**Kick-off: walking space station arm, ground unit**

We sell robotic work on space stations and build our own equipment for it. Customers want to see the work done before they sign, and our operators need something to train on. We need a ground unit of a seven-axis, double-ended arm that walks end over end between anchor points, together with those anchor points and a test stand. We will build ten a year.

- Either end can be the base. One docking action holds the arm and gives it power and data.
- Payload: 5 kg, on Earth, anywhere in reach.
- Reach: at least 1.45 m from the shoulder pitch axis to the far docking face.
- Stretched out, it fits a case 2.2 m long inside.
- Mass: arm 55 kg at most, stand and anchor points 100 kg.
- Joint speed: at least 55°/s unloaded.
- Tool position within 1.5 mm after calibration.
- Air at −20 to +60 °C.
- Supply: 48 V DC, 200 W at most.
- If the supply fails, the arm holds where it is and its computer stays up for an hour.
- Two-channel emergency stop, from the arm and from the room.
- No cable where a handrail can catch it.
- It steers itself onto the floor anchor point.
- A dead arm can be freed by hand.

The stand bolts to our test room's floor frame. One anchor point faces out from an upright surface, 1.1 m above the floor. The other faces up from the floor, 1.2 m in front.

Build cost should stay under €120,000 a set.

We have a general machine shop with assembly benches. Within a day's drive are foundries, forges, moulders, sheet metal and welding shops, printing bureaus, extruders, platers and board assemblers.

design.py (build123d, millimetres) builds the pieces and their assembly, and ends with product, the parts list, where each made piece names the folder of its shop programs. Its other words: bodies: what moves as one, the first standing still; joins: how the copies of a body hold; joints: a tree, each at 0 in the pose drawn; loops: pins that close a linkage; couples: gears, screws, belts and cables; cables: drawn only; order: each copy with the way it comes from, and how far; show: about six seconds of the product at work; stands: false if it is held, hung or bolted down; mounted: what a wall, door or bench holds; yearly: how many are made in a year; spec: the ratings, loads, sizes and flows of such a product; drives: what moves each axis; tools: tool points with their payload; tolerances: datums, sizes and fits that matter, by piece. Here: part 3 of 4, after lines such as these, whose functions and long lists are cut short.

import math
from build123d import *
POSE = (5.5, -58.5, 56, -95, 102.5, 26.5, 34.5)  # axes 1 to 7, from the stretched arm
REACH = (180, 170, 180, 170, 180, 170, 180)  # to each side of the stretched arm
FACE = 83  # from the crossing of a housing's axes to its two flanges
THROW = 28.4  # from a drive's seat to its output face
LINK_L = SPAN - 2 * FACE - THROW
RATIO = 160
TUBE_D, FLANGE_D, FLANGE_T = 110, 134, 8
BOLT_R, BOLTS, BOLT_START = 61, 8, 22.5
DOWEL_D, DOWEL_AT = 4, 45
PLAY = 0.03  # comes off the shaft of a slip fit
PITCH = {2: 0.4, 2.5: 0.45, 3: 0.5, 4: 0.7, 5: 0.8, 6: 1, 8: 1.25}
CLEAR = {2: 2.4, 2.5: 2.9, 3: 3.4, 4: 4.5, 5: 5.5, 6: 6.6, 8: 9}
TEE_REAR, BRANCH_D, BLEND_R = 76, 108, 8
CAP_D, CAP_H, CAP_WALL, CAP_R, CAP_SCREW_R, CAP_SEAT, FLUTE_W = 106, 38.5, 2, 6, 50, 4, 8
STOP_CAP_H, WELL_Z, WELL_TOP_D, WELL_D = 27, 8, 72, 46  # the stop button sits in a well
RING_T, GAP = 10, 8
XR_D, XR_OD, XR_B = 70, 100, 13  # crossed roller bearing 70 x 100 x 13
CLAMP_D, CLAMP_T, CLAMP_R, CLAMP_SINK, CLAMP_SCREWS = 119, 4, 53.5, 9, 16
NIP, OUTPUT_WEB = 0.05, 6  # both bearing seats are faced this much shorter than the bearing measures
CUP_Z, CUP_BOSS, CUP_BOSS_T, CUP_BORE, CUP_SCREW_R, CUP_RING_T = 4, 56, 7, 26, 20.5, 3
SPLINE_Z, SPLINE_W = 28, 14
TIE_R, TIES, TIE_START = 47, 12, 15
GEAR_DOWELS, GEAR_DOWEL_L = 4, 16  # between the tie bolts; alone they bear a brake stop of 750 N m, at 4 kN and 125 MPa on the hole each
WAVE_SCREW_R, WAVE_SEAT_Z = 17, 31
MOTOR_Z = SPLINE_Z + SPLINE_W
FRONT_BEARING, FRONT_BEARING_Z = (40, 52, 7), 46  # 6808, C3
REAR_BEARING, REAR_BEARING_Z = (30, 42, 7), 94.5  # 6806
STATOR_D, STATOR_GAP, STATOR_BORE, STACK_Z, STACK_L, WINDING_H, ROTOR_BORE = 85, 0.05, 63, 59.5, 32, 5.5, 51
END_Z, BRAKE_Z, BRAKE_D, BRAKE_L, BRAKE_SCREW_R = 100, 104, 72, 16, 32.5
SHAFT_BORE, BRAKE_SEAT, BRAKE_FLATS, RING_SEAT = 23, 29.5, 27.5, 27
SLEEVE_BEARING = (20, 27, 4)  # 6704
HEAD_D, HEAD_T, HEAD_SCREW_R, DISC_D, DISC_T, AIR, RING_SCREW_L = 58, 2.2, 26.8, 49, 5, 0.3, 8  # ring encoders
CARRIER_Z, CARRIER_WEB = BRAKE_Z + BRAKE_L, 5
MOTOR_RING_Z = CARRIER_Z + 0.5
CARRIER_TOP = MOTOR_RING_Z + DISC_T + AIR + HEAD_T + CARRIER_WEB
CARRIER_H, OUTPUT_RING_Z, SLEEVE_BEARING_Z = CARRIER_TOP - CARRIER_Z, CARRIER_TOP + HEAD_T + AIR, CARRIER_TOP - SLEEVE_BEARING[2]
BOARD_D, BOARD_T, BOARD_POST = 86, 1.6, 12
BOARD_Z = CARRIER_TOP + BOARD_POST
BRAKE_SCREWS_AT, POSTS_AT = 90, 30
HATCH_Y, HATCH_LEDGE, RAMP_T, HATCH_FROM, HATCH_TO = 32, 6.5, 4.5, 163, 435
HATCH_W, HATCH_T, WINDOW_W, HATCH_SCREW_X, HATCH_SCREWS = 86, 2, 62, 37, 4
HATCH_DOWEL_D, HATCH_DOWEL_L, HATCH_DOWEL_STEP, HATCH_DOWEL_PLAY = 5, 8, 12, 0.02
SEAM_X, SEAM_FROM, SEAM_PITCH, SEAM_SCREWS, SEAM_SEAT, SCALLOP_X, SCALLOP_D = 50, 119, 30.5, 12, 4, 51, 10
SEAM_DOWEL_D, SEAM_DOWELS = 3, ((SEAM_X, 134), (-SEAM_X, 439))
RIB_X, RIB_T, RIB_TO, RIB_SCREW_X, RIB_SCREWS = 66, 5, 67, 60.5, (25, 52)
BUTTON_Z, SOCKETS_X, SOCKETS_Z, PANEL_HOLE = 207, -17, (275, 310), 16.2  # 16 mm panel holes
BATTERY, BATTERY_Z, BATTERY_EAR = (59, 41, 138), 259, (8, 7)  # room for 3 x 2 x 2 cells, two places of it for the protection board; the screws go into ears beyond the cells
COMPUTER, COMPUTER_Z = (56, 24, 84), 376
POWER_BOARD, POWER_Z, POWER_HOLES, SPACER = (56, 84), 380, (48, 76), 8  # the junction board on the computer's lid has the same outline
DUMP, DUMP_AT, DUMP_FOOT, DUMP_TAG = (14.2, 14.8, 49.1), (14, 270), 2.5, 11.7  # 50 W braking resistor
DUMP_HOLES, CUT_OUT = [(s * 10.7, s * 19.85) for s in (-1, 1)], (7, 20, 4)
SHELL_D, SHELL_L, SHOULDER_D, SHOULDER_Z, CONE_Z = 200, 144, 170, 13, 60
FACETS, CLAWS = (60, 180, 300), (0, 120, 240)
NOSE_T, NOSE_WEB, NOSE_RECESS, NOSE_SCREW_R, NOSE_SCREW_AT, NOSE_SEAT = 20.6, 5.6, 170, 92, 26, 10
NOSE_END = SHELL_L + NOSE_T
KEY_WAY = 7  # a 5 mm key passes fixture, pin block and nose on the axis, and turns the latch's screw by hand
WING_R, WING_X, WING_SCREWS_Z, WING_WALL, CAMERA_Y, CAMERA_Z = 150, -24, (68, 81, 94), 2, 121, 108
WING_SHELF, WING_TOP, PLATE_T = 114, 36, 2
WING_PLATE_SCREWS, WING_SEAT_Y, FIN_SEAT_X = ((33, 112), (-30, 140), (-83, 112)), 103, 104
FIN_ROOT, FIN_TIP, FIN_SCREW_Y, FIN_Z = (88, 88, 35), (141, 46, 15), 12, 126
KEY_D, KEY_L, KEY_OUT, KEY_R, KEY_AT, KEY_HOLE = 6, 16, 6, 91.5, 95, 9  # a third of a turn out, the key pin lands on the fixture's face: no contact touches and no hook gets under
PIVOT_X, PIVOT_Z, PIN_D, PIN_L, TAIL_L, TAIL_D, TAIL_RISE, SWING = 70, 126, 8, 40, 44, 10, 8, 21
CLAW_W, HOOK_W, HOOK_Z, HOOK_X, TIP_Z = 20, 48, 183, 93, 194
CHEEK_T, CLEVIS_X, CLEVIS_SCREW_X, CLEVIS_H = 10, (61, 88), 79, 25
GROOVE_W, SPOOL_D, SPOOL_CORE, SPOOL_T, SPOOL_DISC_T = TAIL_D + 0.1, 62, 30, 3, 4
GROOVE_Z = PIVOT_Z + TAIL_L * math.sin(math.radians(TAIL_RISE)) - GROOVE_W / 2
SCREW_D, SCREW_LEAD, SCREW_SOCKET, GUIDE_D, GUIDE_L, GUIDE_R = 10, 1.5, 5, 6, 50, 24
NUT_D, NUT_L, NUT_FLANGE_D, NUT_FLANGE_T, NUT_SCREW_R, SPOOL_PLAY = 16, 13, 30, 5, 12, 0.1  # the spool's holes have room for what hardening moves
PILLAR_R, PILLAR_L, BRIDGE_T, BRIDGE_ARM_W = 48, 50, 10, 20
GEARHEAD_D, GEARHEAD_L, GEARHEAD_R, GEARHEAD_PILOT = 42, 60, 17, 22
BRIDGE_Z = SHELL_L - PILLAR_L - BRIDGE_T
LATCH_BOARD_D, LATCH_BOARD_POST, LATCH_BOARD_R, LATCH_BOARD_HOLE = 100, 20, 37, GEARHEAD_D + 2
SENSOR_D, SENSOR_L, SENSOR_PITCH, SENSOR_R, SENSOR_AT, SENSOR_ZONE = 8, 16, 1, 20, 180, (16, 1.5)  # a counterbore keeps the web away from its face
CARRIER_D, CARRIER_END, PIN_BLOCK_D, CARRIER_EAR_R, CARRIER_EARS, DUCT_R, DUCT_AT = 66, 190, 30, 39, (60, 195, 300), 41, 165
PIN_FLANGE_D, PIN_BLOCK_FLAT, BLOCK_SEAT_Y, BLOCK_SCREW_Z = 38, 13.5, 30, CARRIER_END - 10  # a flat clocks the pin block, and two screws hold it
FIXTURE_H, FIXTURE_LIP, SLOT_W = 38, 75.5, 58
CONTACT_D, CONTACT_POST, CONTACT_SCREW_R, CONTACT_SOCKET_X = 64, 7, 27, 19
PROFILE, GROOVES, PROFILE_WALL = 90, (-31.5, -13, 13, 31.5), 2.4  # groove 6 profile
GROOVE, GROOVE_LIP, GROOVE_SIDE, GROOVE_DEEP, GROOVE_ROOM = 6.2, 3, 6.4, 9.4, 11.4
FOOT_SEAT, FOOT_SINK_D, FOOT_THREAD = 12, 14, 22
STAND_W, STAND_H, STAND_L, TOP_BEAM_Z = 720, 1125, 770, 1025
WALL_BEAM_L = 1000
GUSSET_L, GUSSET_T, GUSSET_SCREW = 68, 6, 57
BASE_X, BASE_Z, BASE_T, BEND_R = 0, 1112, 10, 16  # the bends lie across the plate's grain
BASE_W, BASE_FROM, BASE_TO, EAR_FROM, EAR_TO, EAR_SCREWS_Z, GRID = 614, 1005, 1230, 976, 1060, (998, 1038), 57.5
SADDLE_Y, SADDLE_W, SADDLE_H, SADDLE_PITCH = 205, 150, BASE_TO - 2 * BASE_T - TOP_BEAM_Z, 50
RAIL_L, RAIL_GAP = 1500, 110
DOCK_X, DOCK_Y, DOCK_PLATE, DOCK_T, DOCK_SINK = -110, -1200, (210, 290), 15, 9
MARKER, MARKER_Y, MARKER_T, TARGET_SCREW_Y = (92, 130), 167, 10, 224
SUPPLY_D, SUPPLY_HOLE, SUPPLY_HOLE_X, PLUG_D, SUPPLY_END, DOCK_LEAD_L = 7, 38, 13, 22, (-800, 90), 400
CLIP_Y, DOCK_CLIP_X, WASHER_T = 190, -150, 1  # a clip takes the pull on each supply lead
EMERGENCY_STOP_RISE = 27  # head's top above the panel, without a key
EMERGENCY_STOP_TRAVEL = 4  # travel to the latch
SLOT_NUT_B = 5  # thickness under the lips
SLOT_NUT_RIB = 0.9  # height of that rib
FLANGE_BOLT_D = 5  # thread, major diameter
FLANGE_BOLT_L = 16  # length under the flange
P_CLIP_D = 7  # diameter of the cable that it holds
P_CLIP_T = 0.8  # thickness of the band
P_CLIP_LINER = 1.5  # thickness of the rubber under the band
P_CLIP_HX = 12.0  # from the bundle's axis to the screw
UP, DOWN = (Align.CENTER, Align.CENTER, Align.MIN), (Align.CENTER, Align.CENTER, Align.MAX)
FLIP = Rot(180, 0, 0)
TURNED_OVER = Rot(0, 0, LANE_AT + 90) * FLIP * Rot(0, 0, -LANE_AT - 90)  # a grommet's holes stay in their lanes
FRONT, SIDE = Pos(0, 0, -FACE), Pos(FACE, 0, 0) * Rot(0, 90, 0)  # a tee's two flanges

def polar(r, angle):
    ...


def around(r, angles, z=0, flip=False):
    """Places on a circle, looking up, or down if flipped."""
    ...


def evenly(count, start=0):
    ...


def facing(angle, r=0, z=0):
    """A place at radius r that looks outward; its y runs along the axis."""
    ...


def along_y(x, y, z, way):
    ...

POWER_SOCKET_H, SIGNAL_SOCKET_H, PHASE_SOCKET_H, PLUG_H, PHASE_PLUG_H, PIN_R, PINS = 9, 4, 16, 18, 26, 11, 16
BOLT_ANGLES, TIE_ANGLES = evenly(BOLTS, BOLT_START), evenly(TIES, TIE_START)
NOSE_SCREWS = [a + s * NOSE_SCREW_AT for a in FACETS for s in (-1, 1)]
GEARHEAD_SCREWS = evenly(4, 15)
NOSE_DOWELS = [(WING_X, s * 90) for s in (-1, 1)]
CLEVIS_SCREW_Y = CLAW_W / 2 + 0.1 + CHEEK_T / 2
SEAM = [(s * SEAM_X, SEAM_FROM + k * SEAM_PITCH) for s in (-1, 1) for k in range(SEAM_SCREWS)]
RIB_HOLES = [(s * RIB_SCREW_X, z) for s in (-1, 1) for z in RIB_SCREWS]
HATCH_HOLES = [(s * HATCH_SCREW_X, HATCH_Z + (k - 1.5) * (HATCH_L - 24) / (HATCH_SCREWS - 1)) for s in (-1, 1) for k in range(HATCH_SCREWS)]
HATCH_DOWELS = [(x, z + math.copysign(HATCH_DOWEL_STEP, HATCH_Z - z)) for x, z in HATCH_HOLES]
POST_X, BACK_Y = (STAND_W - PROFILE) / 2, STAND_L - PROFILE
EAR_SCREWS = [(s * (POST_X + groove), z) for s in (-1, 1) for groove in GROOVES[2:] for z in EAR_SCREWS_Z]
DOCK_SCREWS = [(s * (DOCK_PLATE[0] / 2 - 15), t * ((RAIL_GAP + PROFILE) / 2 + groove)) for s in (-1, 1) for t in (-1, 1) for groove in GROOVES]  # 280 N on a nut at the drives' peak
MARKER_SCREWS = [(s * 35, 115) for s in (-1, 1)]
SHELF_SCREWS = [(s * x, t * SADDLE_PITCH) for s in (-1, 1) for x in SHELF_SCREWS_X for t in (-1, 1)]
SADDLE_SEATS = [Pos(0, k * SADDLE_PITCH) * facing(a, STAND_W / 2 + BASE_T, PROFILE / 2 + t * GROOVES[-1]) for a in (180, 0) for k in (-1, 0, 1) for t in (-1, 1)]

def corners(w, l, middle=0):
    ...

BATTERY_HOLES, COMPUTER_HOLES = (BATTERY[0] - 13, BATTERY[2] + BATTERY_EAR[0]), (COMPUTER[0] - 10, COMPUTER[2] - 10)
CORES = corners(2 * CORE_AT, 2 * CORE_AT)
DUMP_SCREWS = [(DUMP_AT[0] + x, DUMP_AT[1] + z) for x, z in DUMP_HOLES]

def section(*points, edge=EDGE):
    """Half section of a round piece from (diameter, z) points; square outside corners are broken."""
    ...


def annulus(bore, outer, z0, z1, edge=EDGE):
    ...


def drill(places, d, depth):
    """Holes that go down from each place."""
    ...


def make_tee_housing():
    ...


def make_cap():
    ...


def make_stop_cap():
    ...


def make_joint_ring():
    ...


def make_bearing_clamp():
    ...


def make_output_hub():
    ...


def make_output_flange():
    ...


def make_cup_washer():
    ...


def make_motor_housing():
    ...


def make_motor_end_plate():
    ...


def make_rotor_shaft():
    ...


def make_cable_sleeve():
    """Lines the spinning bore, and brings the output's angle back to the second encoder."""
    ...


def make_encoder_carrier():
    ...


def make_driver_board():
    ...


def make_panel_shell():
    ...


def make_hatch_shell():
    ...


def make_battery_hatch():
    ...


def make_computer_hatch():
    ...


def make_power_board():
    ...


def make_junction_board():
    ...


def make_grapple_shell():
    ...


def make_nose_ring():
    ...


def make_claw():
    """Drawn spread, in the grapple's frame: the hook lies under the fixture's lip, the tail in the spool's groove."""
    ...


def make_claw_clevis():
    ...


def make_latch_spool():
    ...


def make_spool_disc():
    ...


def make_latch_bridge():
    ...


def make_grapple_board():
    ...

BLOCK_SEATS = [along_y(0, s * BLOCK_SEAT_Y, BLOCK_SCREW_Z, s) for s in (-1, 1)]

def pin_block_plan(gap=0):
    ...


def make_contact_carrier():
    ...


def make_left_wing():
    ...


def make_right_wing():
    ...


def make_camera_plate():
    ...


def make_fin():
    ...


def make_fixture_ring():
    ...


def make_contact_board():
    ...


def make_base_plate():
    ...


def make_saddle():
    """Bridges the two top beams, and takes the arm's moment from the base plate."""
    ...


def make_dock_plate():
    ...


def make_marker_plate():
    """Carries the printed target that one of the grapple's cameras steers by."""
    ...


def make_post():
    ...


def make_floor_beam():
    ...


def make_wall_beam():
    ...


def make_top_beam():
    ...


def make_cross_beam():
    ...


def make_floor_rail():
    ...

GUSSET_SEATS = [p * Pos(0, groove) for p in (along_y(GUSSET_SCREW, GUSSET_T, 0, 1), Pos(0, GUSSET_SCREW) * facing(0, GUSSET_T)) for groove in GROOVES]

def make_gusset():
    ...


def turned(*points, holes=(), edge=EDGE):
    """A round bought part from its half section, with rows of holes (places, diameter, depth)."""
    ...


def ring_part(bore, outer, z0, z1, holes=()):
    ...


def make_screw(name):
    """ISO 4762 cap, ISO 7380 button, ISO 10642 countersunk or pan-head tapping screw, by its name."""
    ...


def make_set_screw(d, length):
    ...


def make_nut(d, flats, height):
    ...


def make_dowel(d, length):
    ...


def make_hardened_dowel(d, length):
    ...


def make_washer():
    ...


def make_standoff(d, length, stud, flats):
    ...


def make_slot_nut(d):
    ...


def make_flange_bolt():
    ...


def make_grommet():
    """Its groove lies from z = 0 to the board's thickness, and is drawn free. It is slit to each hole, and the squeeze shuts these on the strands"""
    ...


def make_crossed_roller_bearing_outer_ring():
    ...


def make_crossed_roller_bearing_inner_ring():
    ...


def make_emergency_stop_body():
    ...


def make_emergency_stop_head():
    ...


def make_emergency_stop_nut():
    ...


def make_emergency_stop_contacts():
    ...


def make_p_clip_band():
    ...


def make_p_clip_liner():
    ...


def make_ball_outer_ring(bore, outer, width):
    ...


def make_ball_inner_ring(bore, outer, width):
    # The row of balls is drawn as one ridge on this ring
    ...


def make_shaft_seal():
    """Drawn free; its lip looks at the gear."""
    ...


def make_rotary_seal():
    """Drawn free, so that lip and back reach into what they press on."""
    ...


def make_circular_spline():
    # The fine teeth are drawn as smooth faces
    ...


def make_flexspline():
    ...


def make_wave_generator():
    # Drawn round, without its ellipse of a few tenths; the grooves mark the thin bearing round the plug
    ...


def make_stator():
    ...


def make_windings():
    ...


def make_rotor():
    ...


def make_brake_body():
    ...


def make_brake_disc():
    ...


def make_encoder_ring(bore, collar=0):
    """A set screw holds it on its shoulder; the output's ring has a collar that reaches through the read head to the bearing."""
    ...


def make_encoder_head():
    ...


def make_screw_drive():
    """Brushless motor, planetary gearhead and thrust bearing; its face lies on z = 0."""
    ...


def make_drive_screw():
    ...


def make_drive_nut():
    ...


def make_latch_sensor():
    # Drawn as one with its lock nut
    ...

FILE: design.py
def make_pin_block():
    # Spring pins, drawn pressed at both ends of the arm; free, they stand 1.5 mm further out, but the two that sense the seating only 0.5
    with BuildPart() as block:
        revolve(annulus(0, PIN_FLANGE_D, CARRIER_END - 14, CARRIER_END - 6), Axis.Z)
        extrude(pin_block_plan(), amount=7)
        drill(BLOCK_SEATS, 3, BLOCK_SEAT_Y - PIN_R - 1.5)
        drill([Pos(0, 0, TIP_Z)], KEY_WAY, TIP_Z)
        with Locations((0, 0, TIP_Z)):
            with PolarLocations(PIN_R, PINS):
                Cylinder(1, 4, align=DOWN)
    return block.part


def make_camera():
    with BuildPart() as camera:
        Box(29, 29, 20, align=DOWN)
        Cylinder(8, PLATE_T + 4, align=UP)
        drill(around(12, (0, 180)), 2.5, 6)
        drill([Pos(0, 0, PLATE_T + 4)], 11, 1)
    return camera.part


def make_ring_light():
    return ring_part(16.5, 36, 0, 2, holes=[(around(12, (0, 180), 2), CLEAR[2.5], 2)])


def make_battery():
    """Hangs from z = 0 by an ear at each end."""
    with BuildPart() as pack:
        Box(BATTERY[0], BATTERY[2], BATTERY[1], align=DOWN)
        with BuildSketch():
            RectangleRounded(BATTERY[0], BATTERY[2] + 2 * BATTERY_EAR[0], 3)
        extrude(amount=-BATTERY_EAR[1])
        drill([Pos(x, y) for x, y in corners(*BATTERY_HOLES)], 3, BATTERY_EAR[1])
    return pack.part


def make_computer():
    """Hangs from z = 0 by four M3 holes; four more in its lid take a board."""
    with BuildPart() as case:
        Box(COMPUTER[0], COMPUTER[2], COMPUTER[1], align=DOWN)
        fillet(case.edges().filter_by(Axis.Z), 3)
        drill([Pos(x, y) for x, y in corners(*COMPUTER_HOLES)], 3, 8)
        drill([Pos(x, y, -COMPUTER[1]) * FLIP for x, y in corners(*POWER_HOLES)], 3, 8)
    return case.part


def make_braking_resistor():
    """Hangs from z = 0 by two feet."""
    width, height, length = DUMP
    with BuildPart() as resistor:
        Box(width, length, height, align=DOWN)
        with Locations(*DUMP_HOLES):
            Box(8, 9, DUMP_FOOT, align=DOWN)
        with Locations(along_y(0, 0, -height / 2, 1)):
            Cylinder(1.5, length + 2 * DUMP_TAG)
        drill([Pos(x, y) for x, y in DUMP_HOLES], 3.2, DUMP_FOOT)
    return resistor.part


def make_cut_out():
    with BuildPart() as case:
        Box(*CUT_OUT, align=DOWN)
        fillet(case.edges().filter_by(Axis.Y).group_by(Axis.Z)[0], 1.5)
    return case.part


def make_button_body():
    """Body and contact blocks of a 16 mm panel button."""
    with BuildPart() as body:
        revolve(section((13.4, 5), (20, 5), (20, 0), (16, 0), (16, -9.5), (15, -9.5), (15, -28), (0, -28), (0, -4), (13.4, -4)), Axis.Z)
        with Locations((0, 0, -28)):
            with GridLocations(6, 8, 2, 2):
                Box(2.8, 0.5, 6, align=DOWN)  # solder tabs
    return body.part


def make_button_head():
    rise = 21
    with BuildPart() as head:
        revolve(section((0, 0.5), (13.2, 0.5), (13.2, rise - 12), (30, rise - 12), (30, rise), (0, rise), edge=0), Axis.Z)
        fillet(head.edges().sort_by(Axis.Z)[-1], 6)
    return head.part


def make_panel_nut():
    with BuildPart() as nut:
        with BuildSketch():
            RegularPolygon(9.5, 6, major_radius=False)
            Circle(8, mode=Mode.SUBTRACT)
        extrude(amount=-4)
    return nut.part


def make_service_socket():
    return turned((0, -18), (14, -18), (14, -10), (16, -10), (16, 0), (20, 0), (20, 7), (13, 7), (13, 1), (0, 1))


def make_supply_plug():
    return turned((0, 0), (9, 0), (14, 14), (20, 16), (20, 42), (PLUG_D, 42), (PLUG_D, 60), (16, 60), (16, 50), (0, 50))


# ================================================================ where everything lies
def frames(q):
    """Places of the seven stators and outputs, the six tees and the two grapples, for the axes' angles q."""
    turn, out = [Rot(0, 0, a) for a in q], Pos(0, 0, THROW)
    base = Location(Plane((BASE_X, -BASE_T - FIXTURE_H - NOSE_END, BASE_Z), x_dir=(0, 0, -1), z_dir=(0, 1, 0)))
    outputs = [base * FLIP * out]
    stators = [outputs[0] * turn[0]]
    tees = [stators[0] * FRONT.inverse()]
    outputs.append(tees[0] * SIDE * out)
    stators.append(outputs[1] * Rot(0, 0, 180) * turn[1])
    tees.append(stators[1] * FRONT.inverse())
    outputs.append(tees[1] * SIDE * out)
    stators.append(outputs[2] * turn[2])
    far = Pos(0, 0, LINK_L) * FLIP * SIDE.inverse()  # from a link to the tee at its elbow end
    tees.append(stators[2] * far)
    stators.append(tees[2] * FRONT)
    tees.append(stators[3] * Pos(0, 0, -THROW - FACE) * Rot(0, 180, 0) * turn[3])
    outputs.append(tees[3] * FRONT * FLIP * Rot(0, 0, -90) * out)
    stators.append(tees[3] * far.inverse())
    outputs.append(stators[4] * turn[4])
    tees.append(outputs[4] * out.inverse() * SIDE.inverse())
    stators.append(tees[4] * FRONT)
    outputs.append(stators[5] * Rot(0, 0, 180) * turn[5])
    tees.append(outputs[5] * out.inverse() * SIDE.inverse())
    stators.append(tees[5] * FRONT)
    outputs.append(stators[6] * turn[6])
    return stators, outputs, tees, [base, outputs[6] * out.inverse() * FLIP]


stators, outputs, tees, grapples = frames(POSE)
links = [stators[2], stators[4]]
hatches = [link * Pos(0, -HATCH_Y, 0) * Rot(90, 0, 0) for link in links]
cap_seats = [tee * Pos(0, 0, TEE_REAR) for tee in tees]
stop_seat, power_seat = cap_seats[3] * Pos(0, 0, WELL_Z), hatches[1] * Pos(0, BUTTON_Z, HATCH_T)
socket_seats = [hatches[1] * Pos(SOCKETS_X, z, HATCH_T) for z in SOCKETS_Z]
claws = [g * Rot(0, 0, a) for g in grapples for a in CLAWS]
sides = [(g, s) for g in grapples for s in (1, -1)]

camera_seats = [g * Pos(0, s * CAMERA_Y, SHELL_L - PLATE_T) for g, s in sides]
base_plate, dock = Rot(90, 0, 0), Pos(DOCK_X, DOCK_Y, PROFILE)
fixtures = [grapples[0] * Pos(0, 0, NOSE_END + FIXTURE_H) * FLIP, dock * Pos(0, 0, DOCK_T)]
ALONG_X, ALONG_Y = Rot(0, 90, 0), Rot(-90, 0, 0)
posts = [Pos(s * POST_X, y + PROFILE / 2, PROFILE) for s in (-1, 1) for y in (0, BACK_Y)]
gussets = [Location(Plane(at, x_dir=a, z_dir=Vector(a).cross(Vector(b)))) for s in (-1, 1) for at, a, b in (
    ((s * POST_X, PROFILE, PROFILE), (0, 1, 0), (0, 0, 1)), ((s * POST_X, BACK_Y, PROFILE), (0, -1, 0), (0, 0, 1)), ((s * POST_X, PROFILE, TOP_BEAM_Z), (0, 1, 0), (0, 0, -1)),
    ((s * POST_X, BACK_Y, TOP_BEAM_Z), (0, -1, 0), (0, 0, -1)), ((s * (POST_X - PROFILE / 2), PROFILE, PROFILE / 2), (0, 1, 0), (-s, 0, 0)),
    ((s * STAND_W / 2, BACK_Y + PROFILE / 2, PROFILE), (s, 0, 0), (0, 0, 1)))]
gusset_seats = [g * p for g in gussets for p in GUSSET_SEATS]
ear_seats = [base_plate * Pos(x, z, BASE_T) * Rot(0, 0, 90) for x, z in EAR_SCREWS]
dock_seats = [dock * Pos(x, y, DOCK_T) for x, y in DOCK_SCREWS]
saddle = Pos(0, SADDLE_Y, TOP_BEAM_Z)
saddle_seats = [saddle * p for p in SADDLE_SEATS]
CLIP_LEGS, CLIP_RISE = 2 * P_CLIP_T + 0.2, P_CLIP_D / 2 + P_CLIP_LINER + P_CLIP_T
clips = [Pos(0, CLIP_Y) * facing(0, PROFILE - STAND_W / 2, TOP_BEAM_Z + PROFILE / 2 + GROOVES[2]),
         Location(Plane((DOCK_X + DOCK_CLIP_X, DOCK_Y + RAIL_GAP / 2, PROFILE / 2 + GROOVES[1] - P_CLIP_HX), x_dir=(0, 0, 1), z_dir=(0, -1, 0)))]
clip_seats = [clip * Pos(P_CLIP_HX, 0, CLIP_LEGS + WASHER_T) * Rot(0, 0, a) for clip, a in zip(clips, (0, 90))]
nut_seats = [p * Pos(0, 0, -t - GROOVE_LIP) for seats, t in ((gusset_seats, GUSSET_T), (ear_seats + saddle_seats, BASE_T), (dock_seats, DOCK_T), (clip_seats, CLIP_LEGS + WASHER_T)) for p in seats]
flange_faces = [*stators, *[o * Pos(0, 0, -THROW) * FLIP for o in outputs], *[link * Pos(0, 0, LINK_L) for link in links]]
flange_seats = [f * p for f in flange_faces for p in around(BOLT_R, BOLT_ANGLES, FLANGE_T)]
# No straight driver gets between a tee's tube and its branch. There, and all round the branch's flange, the heads are hexagons, which a torque wrench takes from the side.
FLANGE_TEES = {0: 0, 8: 0, 1: 1, 9: 1, 3: 2, 14: 2, 10: 3, 15: 3, 5: 4, 11: 4, 6: 5, 12: 5}
flange_kinds = ["Flange bolt" if i // BOLTS in FLANGE_TEES and (tees[FLANGE_TEES[i // BOLTS]].inverse() * seat).position.X > BRANCH_D / 2 else "Flange screw" for i, seat in enumerate(flange_seats)]
dowel_seats = [f * Pos(*polar(BOLT_R, DOWEL_AT if k < 7 else -DOWEL_AT), -7) for k, f in enumerate(flange_faces)]
head_seats = [Pos(0, 0, CARRIER_TOP - CARRIER_WEB) * Rot(0, 0, 45) * FLIP, Pos(0, 0, CARRIER_TOP) * Rot(0, 0, 135)]
board_posts = around(BRAKE_SCREW_R, evenly(3, POSTS_AT), CARRIER_TOP)
# An output's grommet is set with the arm stretched, so that the strands twist alike to both sides
mouths = [output * at_rest.inverse() * stator * Pos(0, 0, BOARD_T - RING_T - GAP - OUTPUT_WEB) for output, stator, at_rest in zip(outputs, *frames([0] * len(POSE))[:2])]
latch_board = Pos(0, 0, BRIDGE_Z - LATCH_BOARD_POST) * FLIP
power_board, junction_board = hatches[0] * Pos(0, POWER_Z, -SPACER) * FLIP, hatches[1] * Pos(0, COMPUTER_Z, -COMPUTER[1] - SPACER) * FLIP

plug_seats = [Pos(x, y, PLUG_D / 2) * Rot(0, -90, 0) for x, y in (SUPPLY_END, (DOCK_X - DOCK_LEAD_L, DOCK_Y))]

SCREWS = {"Flange screw": "ISO7380 M5x16", "Clamp screw": "ISO10642 M4x10", "Cup screw": "ISO4762 M8x35", "Wave screw": "ISO4762 M3x20", "Tie bolt": "ISO4762 M4x85", "Brake screw": "ISO4762 M3x35",
          "Encoder screw": "ISO4762 M2x5", "Board screw": "ISO4762 M3x6", "Cap screw": "ISO4762 M3x10", "Seam screw": "ISO4762 M4x12", "Rib screw": "ISO4762 M3x10", "Hatch screw": "ISO7380 M5x8",
          "Unit screw": "ISO7380 M3x8", "Spacer screw": "ISO7380 M3x5", "Nose screw": "ISO4762 M5x20", "Clevis screw": "ISO4762 M4x30", "Nut screw": "ISO4762 M3x22", "Gearhead screw": "ISO4762 M4x16",
          "Bridge screw": "ISO4762 M5x20", "Carrier screw": "ISO4762 M3x8", "Wing screw": "ISO4762 M4x16", "Fin screw": "ISO4762 M4x12", "Camera screw": "ISO4762 M2.5x8", "Plate screw": "TAPPING 2.9x9.5",
          "Base fixture screw": "ISO4762 M8x25", "Dock fixture screw": "ISO4762 M8x20", "Gusset screw": "ISO4762 M6x14", "Ear screw": "ISO4762 M6x18", "Dock screw": "ISO4762 M6x22", "Marker screw": "ISO4762 M5x20",
          "Saddle screw": "ISO4762 M6x18", "Shelf screw": "ISO4762 M8x20", "Clip screw": "ISO4762 M5x10", "Target screw": "ISO4762 M5x8", "Block screw": "ISO7380 M3x16", "Resistor screw": "ISO7380 M3x8",
          "Foot screw": "ISO4762 M8x30"}


def at(places, part, *within):
    """A copy of the part at each place, or at each of the spots within each place."""
    return [place * spot * part for place in places for spot in within or [Pos()]]


def screws(name, places, *within):
    return at(places, make_screw(SCREWS[name]), *within)


if __name__ == "__main__":
    cap, shell, left_wing, right_wing, fin = make_cap(), make_grapple_shell(), make_left_wing(), make_right_wing(), make_fin()
    assembly = Compound(children=[
        *at([Pos(s * POST_X, 0, PROFILE / 2) * ALONG_Y for s in (-1, 1)], make_floor_beam()),  # Floor beam
        Pos(-WALL_BEAM_L / 2, BACK_Y + PROFILE / 2, PROFILE / 2) * Rot(0, 0, -90) * ALONG_Y * make_wall_beam(),  # Wall beam-1
        *at(posts, make_post()),  # Post
        *screws("Foot screw", posts, *[Pos(x, y, -FOOT_SEAT) * FLIP for x, y in CORES]),  # Foot screw
        *at([Pos(s * POST_X, PROFILE, TOP_BEAM_Z + PROFILE / 2) * ALONG_Y for s in (-1, 1)], make_top_beam()),  # Top beam
        Pos(PROFILE - STAND_W / 2, PROFILE / 2, PROFILE / 2) * ALONG_X * make_cross_beam(),  # Cross beam-1
        *at([Pos(DOCK_X - RAIL_L / 2, DOCK_Y + s * (RAIL_GAP + PROFILE) / 2, PROFILE / 2) * ALONG_X for s in (-1, 1)], make_floor_rail()),  # Floor rail
        *at(gussets, make_gusset()),  # Gusset
        *at(nut_seats[:-len(clips)], make_slot_nut(6)),  # Slot nut
        *at(nut_seats[-len(clips):], make_slot_nut(5)),  # Clip nut
        *screws("Gusset screw", gusset_seats),  # Gusset screw
        saddle * make_saddle(),  # Saddle-1
        *screws("Saddle screw", saddle_seats),  # Saddle screw
        base_plate * make_base_plate(),  # Base plate-1
        *screws("Shelf screw", [Pos(x, SADDLE_Y + y, BASE_TO) for x, y in SHELF_SCREWS]),  # Shelf screw
        *screws("Ear screw", ear_seats),  # Ear screw
        dock * make_dock_plate(),  # Dock plate-1
        *screws("Dock screw", dock_seats),  # Dock screw
        *at([fixtures[1] * Rot(0, 0, a) for a in (0, 180)], make_marker_plate()),  # Marker plate
        *screws("Marker screw", [fixtures[1] * Rot(0, 0, a) for a in (0, 180)], *[Pos(x, y, MARKER_T) for x, y in MARKER_SCREWS]),  # Marker screw
        *screws("Target screw", [fixtures[1] * Rot(0, 0, a) for a in (0, 180)], Pos(0, TARGET_SCREW_Y, MARKER_T)),  # Target screw
        *at(fixtures, make_fixture_ring()),  # Fixture ring
        *screws("Base fixture screw", fixtures[:1], *around(NOSE_SCREW_R, NOSE_SCREWS, -BASE_T, flip=True)),  # Base fixture screw
        *screws("Dock fixture screw", fixtures[1:], *around(NOSE_SCREW_R, NOSE_SCREWS, DOCK_SINK - DOCK_T, flip=True)),  # Dock fixture screw
        *at(fixtures, make_standoff(3, CONTACT_POST, 6, 5.5), *around(CONTACT_SCREW_R, FACETS)),  # Contact post
        *at(fixtures, make_contact_board(), Pos(0, 0, CONTACT_POST)),  # Contact board
        *at(plug_seats, make_supply_plug()),  # Supply plug
        *at(clips, make_p_clip_band()),  # Clip band
        *at(clips, make_p_clip_liner()),  # Clip liner
        *at(clip_seats, make_washer(), Pos(0, 0, -WASHER_T)),  # Clip washer
        *screws("Clip screw", clip_seats),  # Clip screw
        *at(tees, make_tee_housing()),  # Tee housing
        *at(cap_seats[:3], cap),  # White cap
        *at(cap_seats[4:], cap),  # Black cap
        cap_seats[3] * make_stop_cap(),  # Stop cap-1
        *screws("Cap screw", cap_seats, *around(CAP_SCREW_R, BOLT_ANGLES, CAP_SEAT)),  # Cap screw
        stop_seat * make_emergency_stop_body(),  # Stop button body-1
        stop_seat * make_emergency_stop_head(),  # Stop button head-1
        stop_seat * make_emergency_stop_nut(),  # Stop button nut-1
        stop_seat * make_emergency_stop_contacts(),  # Stop button contacts-1
        *screws("Flange screw", [seat for seat, kind in zip(flange_seats, flange_kinds) if kind == "Flange screw"]),  # Flange screw
        *at([seat for seat, kind in zip(flange_seats, flange_kinds) if kind == "Flange bolt"], make_flange_bolt()),  # Flange bolt
        *at(dowel_seats, make_dowel(DOWEL_D, 12)),  # Flange dowel
        *at(stators, make_joint_ring()),  # Joint ring
        *at(stators, make_crossed_roller_bearing_outer_ring(), Pos(0, 0, -XR_B)),  # Roller bearing outer ring
        *at(outputs, make_crossed_roller_bearing_inner_ring(), Pos(0, 0, -XR_B)),  # Roller bearing inner ring
        *at(stators, make_bearing_clamp()),  # Bearing clamp
        *at(stators, make_rotary_seal()),  # Rotary seal
        *screws("Clamp screw", stators, *around(CLAMP_R, evenly(CLAMP_SCREWS), -XR_B - CLAMP_T, flip=True)),  # Clamp screw
        *at(outputs, make_output_hub()),  # Output hub
        *at(outputs, make_output_flange()),  # Output flange
        *at(outputs, make_cable_sleeve()),  # Cable sleeve
        *at(outputs, make_flexspline()),  # Flexspline
        *at(outputs, make_cup_washer(), Pos(0, 0, CUP_Z + CUP_BOSS_T)),  # Cup washer
        *screws("Cup screw", outputs, *around(CUP_SCREW_R, evenly(BOLTS), CUP_Z + CUP_BOSS_T + CUP_RING_T)),  # Cup screw
        *at(stators, make_circular_spline()),  # Circular spline
        *at(stators, make_hardened_dowel(DOWEL_D, GEAR_DOWEL_L), *around(TIE_R, evenly(GEAR_DOWELS), SPLINE_Z + GEAR_DOWEL_L / 2, flip=True)),  # Gear dowel
        *at(stators, make_wave_generator()),  # Wave generator
        *screws("Wave screw", stators, *around(WAVE_SCREW_R, evenly(4), WAVE_SEAT_Z, flip=True)),  # Wave screw
        *at(stators, make_motor_housing()),  # Motor housing
        *at(stators, make_stator()),  # Motor stator
        *at(stators, make_windings()),  # Motor windings
        *at(stators, make_rotor()),  # Motor rotor
        *at(stators, make_rotor_shaft()),  # Rotor shaft
        *at(stators, make_shaft_seal(), Pos(0, 0, MOTOR_Z + 1)),  # Shaft seal
        *at(stators, make_ball_outer_ring(*FRONT_BEARING), Pos(0, 0, FRONT_BEARING_Z)),  # Front bearing outer ring
        *at(stators, make_ball_inner_ring(*FRONT_BEARING), Pos(0, 0, FRONT_BEARING_Z)),  # Front bearing inner ring
        *at(stators, make_ball_outer_ring(*REAR_BEARING), Pos(0, 0, REAR_BEARING_Z)),  # Rear bearing outer ring
        *at(stators, make_ball_inner_ring(*REAR_BEARING), Pos(0, 0, REAR_BEARING_Z)),  # Rear bearing inner ring
        *at(stators, make_motor_end_plate()),  # Motor end plate
        *screws("Tie bolt", stators, *around(TIE_R, TIE_ANGLES, BRAKE_Z)),  # Tie bolt
        *at(stators, make_brake_body()),  # Brake body
        *at(stators, make_brake_disc()),  # Brake disc
        *at(stators, make_encoder_carrier()),  # Encoder carrier
        *at(stators, make_ball_outer_ring(*SLEEVE_BEARING), Pos(0, 0, SLEEVE_BEARING_Z)),  # Sleeve bearing outer ring
        *at(outputs, make_ball_inner_ring(*SLEEVE_BEARING), Pos(0, 0, SLEEVE_BEARING_Z)),  # Sleeve bearing inner ring
        *screws("Brake screw", stators, *around(BRAKE_SCREW_R, evenly(3, BRAKE_SCREWS_AT), CARRIER_TOP)),  # Brake screw
        *at(stators, make_encoder_ring(RING_SEAT), Pos(0, 0, MOTOR_RING_Z)),  # Motor encoder ring
        *at(outputs, make_encoder_ring(SLEEVE_BEARING[0], HEAD_T + AIR), Pos(0, 0, OUTPUT_RING_Z)),  # Output encoder ring
        *at(stators, make_set_screw(3, RING_SCREW_L), facing(90, (RING_SEAT - PLAY) / 2 + RING_SCREW_L, MOTOR_RING_Z + DISC_T / 2)),  # Ring screw
        *at(outputs, make_set_screw(3, RING_SCREW_L), facing(90, SLEEVE_BEARING[0] / 2 + RING_SCREW_L, OUTPUT_RING_Z + DISC_T / 2)),  # Ring screw
        *at(stators, make_encoder_head(), *head_seats),  # Encoder head
        *screws("Encoder screw", stators, *[h * p for h in head_seats for p in around(HEAD_SCREW_R, (0, 180), HEAD_T)]),  # Encoder screw
        *at(stators, make_standoff(3, BOARD_POST, 6, 5.5), *board_posts),  # Board post
        *at(stators, make_driver_board(), Pos(0, 0, BOARD_Z)),  # Driver board
        *at([*[stator * Pos(0, 0, BOARD_Z) for stator in stators], *[mouth * TURNED_OVER for mouth in mouths]], make_grommet()),  # Harness grommet
        *screws("Board screw", stators, *[p * Pos(0, 0, BOARD_POST + BOARD_T) for p in board_posts]),  # Board screw
        *screws("Board screw", grapples, *[latch_board * p for p in around(LATCH_BOARD_R, FACETS, BOARD_T)]),  # Board screw
        *screws("Board screw", fixtures, *around(CONTACT_SCREW_R, FACETS, CONTACT_POST + BOARD_T)),  # Board screw
        *at(links, make_panel_shell()),  # Panel shell
        *at(links, make_hatch_shell()),  # Hatch shell
        *at(links, make_dowel(SEAM_DOWEL_D, 10), *[along_y(x, 6, z, -1) for x, z in SEAM_DOWELS]),  # Seam dowel
        *screws("Seam screw", links, *[along_y(x, -SEAM_SEAT, z, -1) for x, z in SEAM]),  # Seam screw
        *screws("Rib screw", links, *[along_y(x, -RIB_T, z, -1) for x, z in RIB_HOLES]),  # Rib screw
        hatches[0] * make_battery_hatch(),  # Battery hatch-1
        hatches[1] * make_computer_hatch(),  # Computer hatch-1
        *screws("Hatch screw", hatches, *[Pos(x, z, HATCH_T) for x, z in HATCH_HOLES]),  # Hatch screw
        *at(hatches, make_dowel(HATCH_DOWEL_D, HATCH_DOWEL_L), *[Pos(x, z, HATCH_T - HATCH_DOWEL_L) for x, z in HATCH_DOWELS]),  # Hatch dowel
        hatches[0] * Pos(0, BATTERY_Z) * make_battery(),  # Battery-1
        hatches[1] * Pos(0, COMPUTER_Z) * make_computer(),  # Computer-1
        *screws("Unit screw", [h * Pos(x, z, HATCH_T) for h, holes in zip(hatches, (corners(*BATTERY_HOLES, BATTERY_Z), corners(*COMPUTER_HOLES, COMPUTER_Z))) for x, z in holes]),  # Unit screw
        *at([power_board], make_standoff(3, SPACER, 0, 5.5), *[Pos(x, y, -SPACER) for x, y in corners(*POWER_HOLES)]),  # Board spacer
        power_board * make_power_board(),  # Power board-1
        *screws("Spacer screw", [power_board * Pos(0, 0, BOARD_T), hatches[0] * Pos(0, POWER_Z, HATCH_T)], *[Pos(x, y) for x, y in corners(*POWER_HOLES)]),  # Spacer screw
        *at([junction_board], make_standoff(3, SPACER, 6, 5.5), *[Pos(x, y, -SPACER) for x, y in corners(*POWER_HOLES)]),  # Junction post
        junction_board * make_junction_board(),  # Junction board-1
        *screws("Spacer screw", [junction_board], *[Pos(x, y, BOARD_T) for x, y in corners(*POWER_HOLES)]),  # Spacer screw
        hatches[1] * Pos(*DUMP_AT) * make_braking_resistor(),  # Braking resistor-1
        hatches[1] * Pos(*DUMP_AT, -DUMP[1]) * make_cut_out(),  # Thermal switch-1
        *screws("Resistor screw", hatches[1:], *[Pos(x, z, HATCH_T) for x, z in DUMP_SCREWS]),  # Resistor screw
        *at(hatches[1:], make_nut(3, 5.5, 2.4), *[Pos(x, z, -DUMP_FOOT) * FLIP for x, z in DUMP_SCREWS]),  # Resistor nut
        power_seat * make_button_body(),  # Power button body-1
        power_seat * make_button_head(),  # Power button head-1
        *at(socket_seats, make_service_socket()),  # Service socket
        *at([power_seat, *socket_seats], make_panel_nut(), Pos(0, 0, -HATCH_T)),  # Panel nut
        grapples[0] * shell,  # White grapple shell-1
        grapples[1] * shell,  # Bright grapple shell-1
        *at(grapples, make_nose_ring()),  # Nose ring
        *at(grapples, make_dowel(DOWEL_D, 12), *[Pos(x, y, SHELL_L - 7) for x, y in NOSE_DOWELS]),  # Nose dowel
        *screws("Nose screw", grapples, *around(NOSE_SCREW_R, NOSE_SCREWS, SHELL_L + NOSE_SEAT)),  # Nose screw
        *at(grapples, make_hardened_dowel(KEY_D, KEY_L), *around(KEY_R, [-KEY_AT], NOSE_END + KEY_OUT, flip=True)),  # Key pin
        *at(grapples, make_latch_sensor(), *around(SENSOR_R, [SENSOR_AT], SHELL_L)),  # Latch sensor
        *at(claws, make_claw()),  # Claw
        *at(claws, make_claw_clevis()),  # Claw clevis
        *at(claws, make_hardened_dowel(PIN_D, PIN_L), along_y(PIVOT_X, -PIN_L / 2, PIVOT_Z, 1)),  # Claw pin
        *screws("Clevis screw", claws, *[Pos(CLEVIS_SCREW_X, s * CLEVIS_SCREW_Y, SHELL_L - CLEVIS_H) * FLIP for s in (-1, 1)]),  # Clevis screw
        *at(grapples, make_latch_spool()),  # Latch spool
        *at(grapples, make_spool_disc()),  # Spool disc
        *at(grapples, make_drive_nut(), Pos(0, 0, GROOVE_Z - SPOOL_T)),  # Latch nut
        *screws("Nut screw", grapples, *around(NUT_SCREW_R, CLAWS, GROOVE_Z - SPOOL_T - NUT_FLANGE_T, flip=True)),  # Nut screw
        *at(grapples, make_standoff(5, PILLAR_L, 5, 8), *around(PILLAR_R, FACETS, SHELL_L, flip=True)),  # Bridge pillar
        *at(grapples, make_latch_bridge(), Pos(0, 0, BRIDGE_Z)),  # Latch bridge
        *screws("Bridge screw", grapples, *around(PILLAR_R, FACETS, BRIDGE_Z, flip=True)),  # Bridge screw
        *at(grapples, make_dowel(GUIDE_D, GUIDE_L), *around(GUIDE_R, FACETS[:1], BRIDGE_Z)),  # Guide pin
        *at(grapples, make_screw_drive(), Pos(0, 0, BRIDGE_Z)),  # Latch motor
        *at(grapples, make_drive_screw(), Pos(0, 0, BRIDGE_Z)),  # Latch screw
        *screws("Gearhead screw", grapples, *around(GEARHEAD_R, GEARHEAD_SCREWS, BRIDGE_Z + BRIDGE_T)),  # Gearhead screw
        *at(grapples, make_standoff(3, LATCH_BOARD_POST, 5, 5.5), *around(LATCH_BOARD_R, FACETS, BRIDGE_Z, flip=True)),  # Grapple board post
        *at(grapples, make_grapple_board(), latch_board),  # Grapple board
        *at(grapples, make_contact_carrier()),  # Contact carrier
        *at(grapples, make_pin_block()),  # Pin block
        *screws("Block screw", grapples, *BLOCK_SEATS),  # Block screw
        *screws("Carrier screw", grapples, *around(CARRIER_EAR_R, CARRIER_EARS, SHELL_L + NOSE_WEB + 3)),  # Carrier screw
        grapples[0] * left_wing,  # White left wing-1
        grapples[0] * right_wing,  # White right wing-1
        grapples[1] * left_wing,  # Black left wing-1
        grapples[1] * right_wing,  # Black right wing-1
        *screws("Wing screw", [g * along_y(WING_X, s * WING_SEAT_Y, z, s) for g, s in sides for z in WING_SCREWS_Z]),  # Wing screw
        *at(grapples, make_camera_plate(), Pos(0, 0, SHELL_L - PLATE_T), Pos(0, 0, SHELL_L) * FLIP),  # Camera plate
        *screws("Plate screw", [g * Pos(x, s * y, SHELL_L) for g, s in sides for x, y in WING_PLATE_SCREWS]),  # Plate screw
        *at(camera_seats, make_camera()),  # Camera
        *at(camera_seats, make_ring_light(), Pos(0, 0, PLATE_T)),  # Ring light
        *screws("Camera screw", camera_seats, *around(12, (0, 180), PLATE_T + 2)),  # Camera screw
        grapples[0] * fin,  # White fin-1
        grapples[1] * fin,  # Black fin-1
        *screws("Fin screw", grapples, *[facing(0, FIN_SEAT_X, FIN_Z) * Pos(s * FIN_SCREW_Y, 0) for s in (-1, 1)]),  # Fin screw
    ])


# ================================================================ the product
def one(name, k):
    return f"{name}-{k + 1}"


def many(name, k, count, skip=0):
    """The k-th set of so many copies."""
    return [one(name, skip + k * count + i) for i in range(count)]


def spot(place, *local):
    return [round(v, 3) for v in (place * Pos(*local or (0, 0, 0))).position]


def way(place, *local):
    return [round(v, 5) for v in (place * Pos(*local)).position - place.position]


def made(material, finish, folder=None):
    return {"material": material, "finish": finish, "folder": folder}


def bought(name, material, finish, grams, threads=()):
    return {"bought": name, "material": material, "finish": finish, "grams": grams, **({"threads": list(threads)} if threads else {})}


def thread(d, start, end, male=False, pitch=None):
    return {"male": male, "d": d, "pitch": pitch or PITCH[d], "from": list(start), "to": list(end)}


def standoff(d, length, stud, grams, material="brass"):
    ends = [thread(d, (0, 0, 0), (0, 0, -stud), male=True), thread(d, (0, 0, length), (0, 0, length - min(2 * d + 1, length - 1)))] if stud else [thread(d, (0, 0, 0), (0, 0, length))]
    return bought(f"male-female hexagon standoff M{d} x {length} + {stud}" if stud else f"hexagon standoff M{d} x {length}", material, material, grams, ends)


STRONG, PLAIN, SHEET, WHITE, BLACK, BRIGHT = "aluminium 7075-T6", "aluminium 6061-T6", "aluminium 5052-H32", "white paint", "black plastic", "aluminium"
GEAR = "strain wave reducer, cup component set 32, high torque, hollow, 160 to 1, 484 N m repeated peak"
MOTOR = "frameless torque motor 85 x 32, bore 51, 48 V, 3.4 N m, 1750 rpm, with thermistor"
BRAKE = "slim spring-applied brake 3.2 N m, 24 V 7 W, hollow, 72 x 16"
ROLLER = "crossed roller bearing 70 x 100 x 13, split outer ring, 27.7 kN"
LATCH = "lead screw drive 42 mm: brushless planetary gear motor 48 V 30 W with encoder, Tr10 x 1.5 screw with hexagon socket, and nut, 6 kN"
CLIP = "P-clip 7 mm, band 12 wide, rubber-lined steel, M5"
STOP, POWER = "emergency stop button 16 mm, 30 mm head, twist release, 2 NC", "mushroom push button 16 mm, 30 mm head, latching, 1 NO"
# Screws are stainless A2-70, but for these of class 12.9 (black) and 10.9 (zinc). All on the arm that go into metal get thread locker.
SCREW_FINISH = {**dict.fromkeys(("Cup screw", "Wave screw", "Tie bolt", "Brake screw", "Gearhead screw", "Target screw"), "blackened steel"),
                **dict.fromkeys(("Flange screw", "Clamp screw", "Seam screw", "Hatch screw"), "zinc steel")}
PANEL_THREAD = [thread(16, (0, 0, -9.5), (0, 0, -0.5), male=True, pitch=1)]
pieces = {
    **{name: made("aluminium 6063-T6", BRIGHT) for name in ("Floor beam", "Wall beam", "Post", "Top beam", "Cross beam", "Floor rail", "Gusset")},
    **{name: made(PLAIN, BRIGHT) for name in ("Dock plate", "Cable sleeve", "Encoder carrier")},
    **{name: made(SHEET, BRIGHT) for name in ("Base plate", "Saddle")},
    **{name: made(STRONG, WHITE) for name in ("Tee housing", "Joint ring", "Output flange")},
    **{name: made(STRONG, BRIGHT) for name in ("Output hub", "Motor housing", "Motor end plate", "Rotor shaft", "Cup washer", "Nose ring", "Claw clevis", "Spool disc", "Latch bridge")},
    **{name: made(PLAIN, WHITE) for name in ("Panel shell", "Hatch shell", "Battery hatch", "Computer hatch", "Marker plate")},
    **{name: made("FR4", "green") for name in ("Driver board", "Grapple board", "Power board", "Junction board", "Contact board")},
    **{f"{colour} {name}": made("PA12", finish, name.replace(" ", "_")) for colour, finish in (("White", "white plastic"), ("Black", BLACK)) for name in ("cap", "left wing", "right wing", "fin")},
    "Stop cap": made("PA12", BLACK), "Contact carrier": made("PA12", BLACK), "Camera plate": made(SHEET, "black anodised aluminium"), "Bearing clamp": made(STRONG, "black anodised aluminium"),
    "White grapple shell": made(PLAIN, WHITE, "grapple_shell"), "Bright grapple shell": made(PLAIN, BRIGHT, "grapple_shell"),
    "Fixture ring": made("stainless steel 304", "stainless steel"), **{name: made("stainless steel 420", "stainless steel") for name in ("Claw", "Latch spool")},
    **{name: {"bought": size, "finish": SCREW_FINISH.get(name, "stainless steel")} for name, size in SCREWS.items()},
    "Flange dowel": {"bought": "ISO2338 4x12"}, "Nose dowel": {"bought": "ISO2338 4x12"}, "Seam dowel": {"bought": "ISO2338 3x10"}, "Guide pin": {"bought": f"ISO2338 {GUIDE_D}x{GUIDE_L}"},
    "Hatch dowel": {"bought": f"ISO2338 {HATCH_DOWEL_D}x{HATCH_DOWEL_L}"},
    "Flange bolt": bought("hexagon flange bolt M5 x 16, DIN 6921, class 10.9", "alloy steel", "zinc steel", 4.8, [thread(FLANGE_BOLT_D, (0, 0, 0), (0, 0, -FLANGE_BOLT_L), male=True)]),
    **{name: bought(f"hardened dowel pin {d} m6 x {length}, steel, ISO 8734", "hardened steel, 60 HRC", "ground steel", grams)
       for name, d, length, grams in (("Claw pin", PIN_D, PIN_L, 15.8), ("Gear dowel", DOWEL_D, GEAR_DOWEL_L, 1.6), ("Key pin", KEY_D, KEY_L, 3.5))},
    "Ring screw": {"bought": f"ISO4026 M3x{RING_SCREW_L}", "finish": "stainless steel"}, "Resistor nut": {"bought": "ISO4032 M3", "finish": "stainless steel"},
    "Clip band": bought(CLIP, "zinc steel", "zinc steel", 4.7), "Clip liner": {**bought(CLIP, "rubber", "black rubber", 0.8), "flexible": True}, "Clip washer": {"bought": "ISO7089 M5", "finish": "stainless steel"},
    **{name: bought(f"T-slot nut for profile, slot 6, M{d}, drop-in with ball, steel", "mild steel", "zinc steel", grams, [thread(d, (0, 0, SLOT_NUT_RIB), (0, 0, -SLOT_NUT_B))])
       for name, d, grams in (("Slot nut", 6, 6.1), ("Clip nut", 5, 6.5))},
    "Harness grommet": {**bought("split cable grommet for an 18 mm hole, three cables of 5, 5 and 3 mm", "silicone", "black rubber", 1.9), "flexible": True},
    "Contact post": standoff(3, CONTACT_POST, 6, 1.6), "Board post": standoff(3, BOARD_POST, 6, 2.6), "Grapple board post": standoff(3, LATCH_BOARD_POST, 5, 4.4), "Board spacer": standoff(3, SPACER, 0, 1.4),
    "Junction post": standoff(3, SPACER, 6, 1.8), "Bridge pillar": standoff(5, PILLAR_L, 5, 21, "stainless steel"),
    "Roller bearing outer ring": bought(ROLLER, "bearing steel", "ground steel", 199.7), "Roller bearing inner ring": bought(ROLLER, "bearing steel", "ground steel", 150.3),
    **{f"{end} bearing {ring} ring": bought(f"thin section bearing {d} x {outer} x {b}, radial, sealed on both sides", "bearing steel", "ground steel", grams)
       for end, (d, outer, b), grams in (("Front", FRONT_BEARING, 16), ("Rear", REAR_BEARING, 12), ("Sleeve", SLEEVE_BEARING, 3)) for ring in ("outer", "inner")},

    "Rotary seal": {**bought("spring-loaded PTFE rotary seal 80 x 88 x 3", "PTFE", "black plastic", 5), "flexible": True},
    "Shaft seal": {**bought("spring-loaded PTFE rotary seal 22 x 28 x 4", "PTFE", "black plastic", 1.5), "flexible": True},
    "Circular spline": bought(GEAR, "ductile iron", "grey steel", 270), "Flexspline": bought(GEAR, "alloy steel", "bright steel", 170), "Wave generator": bought(GEAR, "bearing steel", "bright steel", 240),
    "Motor stator": bought(MOTOR, "laminated silicon steel", "steel", 490), "Motor windings": bought(MOTOR, "copper, potted", "copper", 115), "Motor rotor": bought(MOTOR, "steel ring with neodymium magnets", "nickel", 245),
    "Brake body": bought(BRAKE, "mild steel S235", "zinc steel", 260), "Brake disc": bought(BRAKE, "steel hub, disc with linings", "black linings", 35),
    **{name: bought(f"magnetic ring 49 on an aluminium hub, bore {bore}, for a 19 bit absolute encoder", "aluminium", "blackened steel", grams, [thread(3, (0, DISC_D / 2, DISC_T / 2), (0, bore / 2, DISC_T / 2))])
       for name, bore, grams in (("Motor encoder ring", RING_SEAT, 19), ("Output encoder ring", SLEEVE_BEARING[0], 23))},
    "Encoder head": bought("absolute encoder readhead 58, 19 bit, BiSS-C, 5 V", "FR4", "green", 7),
    "Latch motor": bought(LATCH, "steel", "blackened steel", 420, [thread(4, (*polar(GEARHEAD_R, a), 0), (*polar(GEARHEAD_R, a), -8)) for a in GEARHEAD_SCREWS]),
    "Latch screw": bought(LATCH, "alloy steel", "bright steel", 45), "Latch nut": bought(LATCH, "bronze", "bronze", 40),
    "Latch sensor": bought("inductive sensor M8 x 1, short, flush, with lock nut, 1.5 mm on all metals, PNP, 10 to 30 V", "stainless steel", "stainless steel", 8,
                           [thread(SENSOR_D, (0, 0, 0), (0, 0, NOSE_WEB), male=True, pitch=SENSOR_PITCH)]),
    "Pin block": bought(f"ring-shaped spring-pin docking connector, {PINS} pins of 8 A, two of them short, 48 V", "PEEK with gold-plated pins", "gold", 22,
                        [thread(3, (0, s * PIN_FLANGE_D / 2, BLOCK_SCREW_Z), (0, s * (PIN_R + 1.5), BLOCK_SCREW_Z)) for s in (-1, 1)]),
    "Camera": bought("board camera 29 x 29 with M12 lens, USB, 5 V 1 W", "aluminium", BLACK, 30, [thread(2.5, (s * 12, 0, 0), (s * 12, 0, -6)) for s in (-1, 1)]),
    "Ring light": bought("LED ring light 36 mm, 5 V 1 W, fed by the camera", "FR4", "white plastic", 4),
    "Battery": bought("lithium-ion battery pack 10S1P 18650, 36 V 3 Ah, with protection board and thermistor", "aluminium", "blue plastic", 560,
                      [thread(3, (x, y, 0), (x, y, -BATTERY_EAR[1])) for x, y in corners(*BATTERY_HOLES)]),
    "Computer": bought("embedded computer with two EtherCAT master ports and USB, 18 to 60 V 15 W, in a conduction-cooled case", "aluminium", "black anodised aluminium", 190,
                       [thread(3, (x, y, z), (x, y, z + deep)) for holes, z, deep in ((COMPUTER_HOLES, 0, -8), (POWER_HOLES, -COMPUTER[1], 8)) for x, y in corners(*holes)]),
    "Braking resistor": bought("aluminium-housed wirewound resistor 6.8 ohm, 50 W", "aluminium", "gold", 32),
    "Thermal switch": bought("bimetal thermal cut-out, opens at 100 C, self-holding, 60 V 10 A", "steel", "nickel", 3),
    "Stop button body": bought(STOP, "PA6", BLACK, 5, PANEL_THREAD), "Stop button head": bought(STOP, "PA6", "red plastic", 6), "Stop button contacts": bought(STOP, "PA6", "grey plastic", 5),
    "Stop button nut": bought(STOP, "PA6", "grey plastic", 1.5, [thread(16, (0, 0, -5.9), (0, 0, -2), pitch=1)]),
    "Power button body": bought(POWER, "PA6", BLACK, 10, PANEL_THREAD), "Power button head": bought(POWER, "PA6", "#f0608c plastic", 5),
    "Service socket": bought("circular panel socket M16, 8 pins, for Ethernet or USB", "brass", "nickel", 18, PANEL_THREAD),
    "Supply plug": bought("circular cable plug M16, 12 pins, 60 V 10 A, for supply, Ethernet and two stop loops", "PA6 and brass", BLACK, 30),
    "Panel nut": bought("panel nut M16 x 1", "brass", "nickel", 3, [thread(16, (0, 0, 0), (0, 0, -4), pitch=1)]),
}
for name, piece in pieces.items():
    if "bought" not in piece:
        piece["folder"] = piece["folder"] or name.lower().replace(" ", "_")

AXES = ("base roll", "shoulder pitch", "upper roll", "elbow", "forearm roll", "wrist pitch", "tool roll")
LINKS = ("frame", "shoulder", "upper root", "upper link", "forearm", "wrist", "hand root", "tool grapple")
STATOR_ON, OUTPUT_ON = [LINKS[k] for k in (1, 2, 3, 3, 4, 5, 6)], [LINKS[k] for k in (0, 1, 2, 4, 5, 6, 7)]
TEE_ON, LINK_ON, GRAPPLE_ON, ENDS = LINKS[1:7], LINKS[3:5], (LINKS[0], LINKS[7]), ("base", "tool")
CAPS = ("White cap-1", "White cap-2", "White cap-3", "Stop cap-1", "Black cap-1", "Black cap-2")
SHELLS, COLOURS, HATCHES = ("White grapple shell-1", "Bright grapple shell-1"), ("White", "Black"), ("Battery hatch-1", "Computer hatch-1")
bodies, joins, joints, couples, loops, drives = {name: [] for name in LINKS}, [], [], [], [], []


def flange_set(face):
    """The screws and bolts of a flange."""
    return [one(flange_kinds[i], flange_kinds[:i].count(flange_kinds[i])) for i in range(BOLTS * face, BOLTS * (face + 1))]


def members(k, names, **sets):
    """The k-th copy of each name, and the k-th set of each counted name."""
    return [one(name, k) for name in names] + [c for name, count in sets.items() for c in many(name.replace("_", " "), k, count)]


for k, (name, stator) in enumerate(zip(AXES, stators)):
    bodies[STATOR_ON[k]] += members(k, ("Joint ring", "Roller bearing outer ring", "Bearing clamp", "Rotary seal", "Circular spline", "Motor housing", "Motor stator", "Motor windings", "Front bearing outer ring",
                                        "Rear bearing outer ring", "Motor end plate", "Brake body", "Encoder carrier", "Sleeve bearing outer ring", "Driver board", "Harness grommet", "Flange dowel"),
                                    Gear_dowel=GEAR_DOWELS, Clamp_screw=CLAMP_SCREWS, Tie_bolt=TIES, Brake_screw=3, Encoder_head=2, Encoder_screw=4, Board_post=3, Board_screw=3) + flange_set(k)
    bodies[OUTPUT_ON[k]] += members(k, ("Roller bearing inner ring", "Output hub", "Output flange", "Cable sleeve", "Flexspline", "Cup washer", "Sleeve bearing inner ring", "Output encoder ring"), Cup_screw=8)
    bodies[OUTPUT_ON[k]] += members(7 + k, ("Flange dowel", "Ring screw", "Harness grommet")) + flange_set(7 + k)
    bodies[f"{name} rotor"] = members(k, ("Rotor shaft", "Wave generator", "Motor rotor", "Front bearing inner ring", "Rear bearing inner ring", "Shaft seal", "Brake disc", "Motor encoder ring", "Ring screw"), Wave_screw=4)
    joins += [[one(a, k), one(b, k), how] for a, b, how in (
        ("Motor stator", "Motor housing", "glue"), ("Motor rotor", "Rotor shaft", "glue"), ("Shaft seal", "Rotor shaft", "press"), ("Sleeve bearing outer ring", "Encoder carrier", "glue"), ("Cable sleeve", "Output hub", "glue"),
        ("Rotary seal", "Bearing clamp", "press"), ("Front bearing outer ring", "Motor housing", "press"), ("Rear bearing outer ring", "Motor end plate", "glue"),
        ("Front bearing inner ring", "Rotor shaft", "press"), ("Rear bearing inner ring", "Rotor shaft", "press"), ("Wave generator", "Rotor shaft", "press"), ("Flange dowel", "Joint ring", "press"),
        ("Harness grommet", "Driver board", "press"))]
    joins += [*[[one(name, 7 + k), one("Output flange", k), "press"] for name in ("Flange dowel", "Harness grommet")], *[[dowel, one("Joint ring", k), "press"] for dowel in many("Gear dowel", k, GEAR_DOWELS)]]
    joints += [{"name": name, "type": "hinge", "on": LINKS[k], "moves": LINKS[k + 1], "at": spot(stator, 0, 0, -XR_B / 2), "axis": way(stator, 0, 0, -1 if k == 3 else 1), "range": [-REACH[k] - POSE[k], REACH[k] - POSE[k]]},
               {"name": f"{name} rotor", "type": "hinge", "on": STATOR_ON[k], "moves": f"{name} rotor", "at": spot(stator, 0, 0, STACK_Z), "axis": way(stator, 0, 0, -1 if k < 4 else 1)}]
    couples.append({"follows": f"{name} rotor", "drive": name, "ratio": -RATIO, "between": [one("Wave generator", k), one("Flexspline", k)], "unit": True})
    drives.append({"joint": name, "by": [one("Motor stator", k), one("Motor rotor", k)], "rated": 368, "peak": 484, "speed": 64.9, "brake": True})

for k, body in enumerate(TEE_ON):
    bodies[body] += [CAPS[k], *members(k, ["Tee housing"], Cap_screw=8)]
for k, body in enumerate(LINK_ON):
    bodies[body] += [HATCHES[k], *members(k, ("Panel shell", "Hatch shell"), Seam_dowel=2, Seam_screw=len(SEAM), Rib_screw=4, Hatch_screw=8, Hatch_dowel=8, Unit_screw=4), one("Flange dowel", 14 + k), *flange_set(14 + k)]
    joins += [[dowel, one("Panel shell", k), "press"] for dowel in many("Seam dowel", k, 2)] + [[dowel, one("Hatch shell", k), "press"] for dowel in (one("Flange dowel", 14 + k), *many("Hatch dowel", k, 8))]
bodies["upper link"] += members(0, ("Battery", "Power board"), Board_spacer=4, Spacer_screw=8)
bodies["forearm"] += members(0, ("Computer", "Stop button body", "Stop button nut", "Stop button contacts", "Power button body", "Power button head"), Service_socket=2, Panel_nut=3)  # the power button is drawn without its travel
bodies["forearm"] += members(0, ("Junction board", "Braking resistor", "Thermal switch"), Junction_post=4, Resistor_screw=2, Resistor_nut=2) + many("Spacer screw", 2, 4)
joins.append(["Thermal switch-1", "Braking resistor-1", "glue"])  # with heat-conducting epoxy
bodies["stop head"] = ["Stop button head-1"]
joints.append({"name": "stop button", "type": "slide", "on": "forearm", "moves": "stop head", "at": spot(stop_seat, 0, 0, EMERGENCY_STOP_RISE), "axis": way(stop_seat, 0, 0, -1), "range": [0, EMERGENCY_STOP_TRAVEL],
               "holds_by": ["Stop button head-1", "Stop button body-1"]})
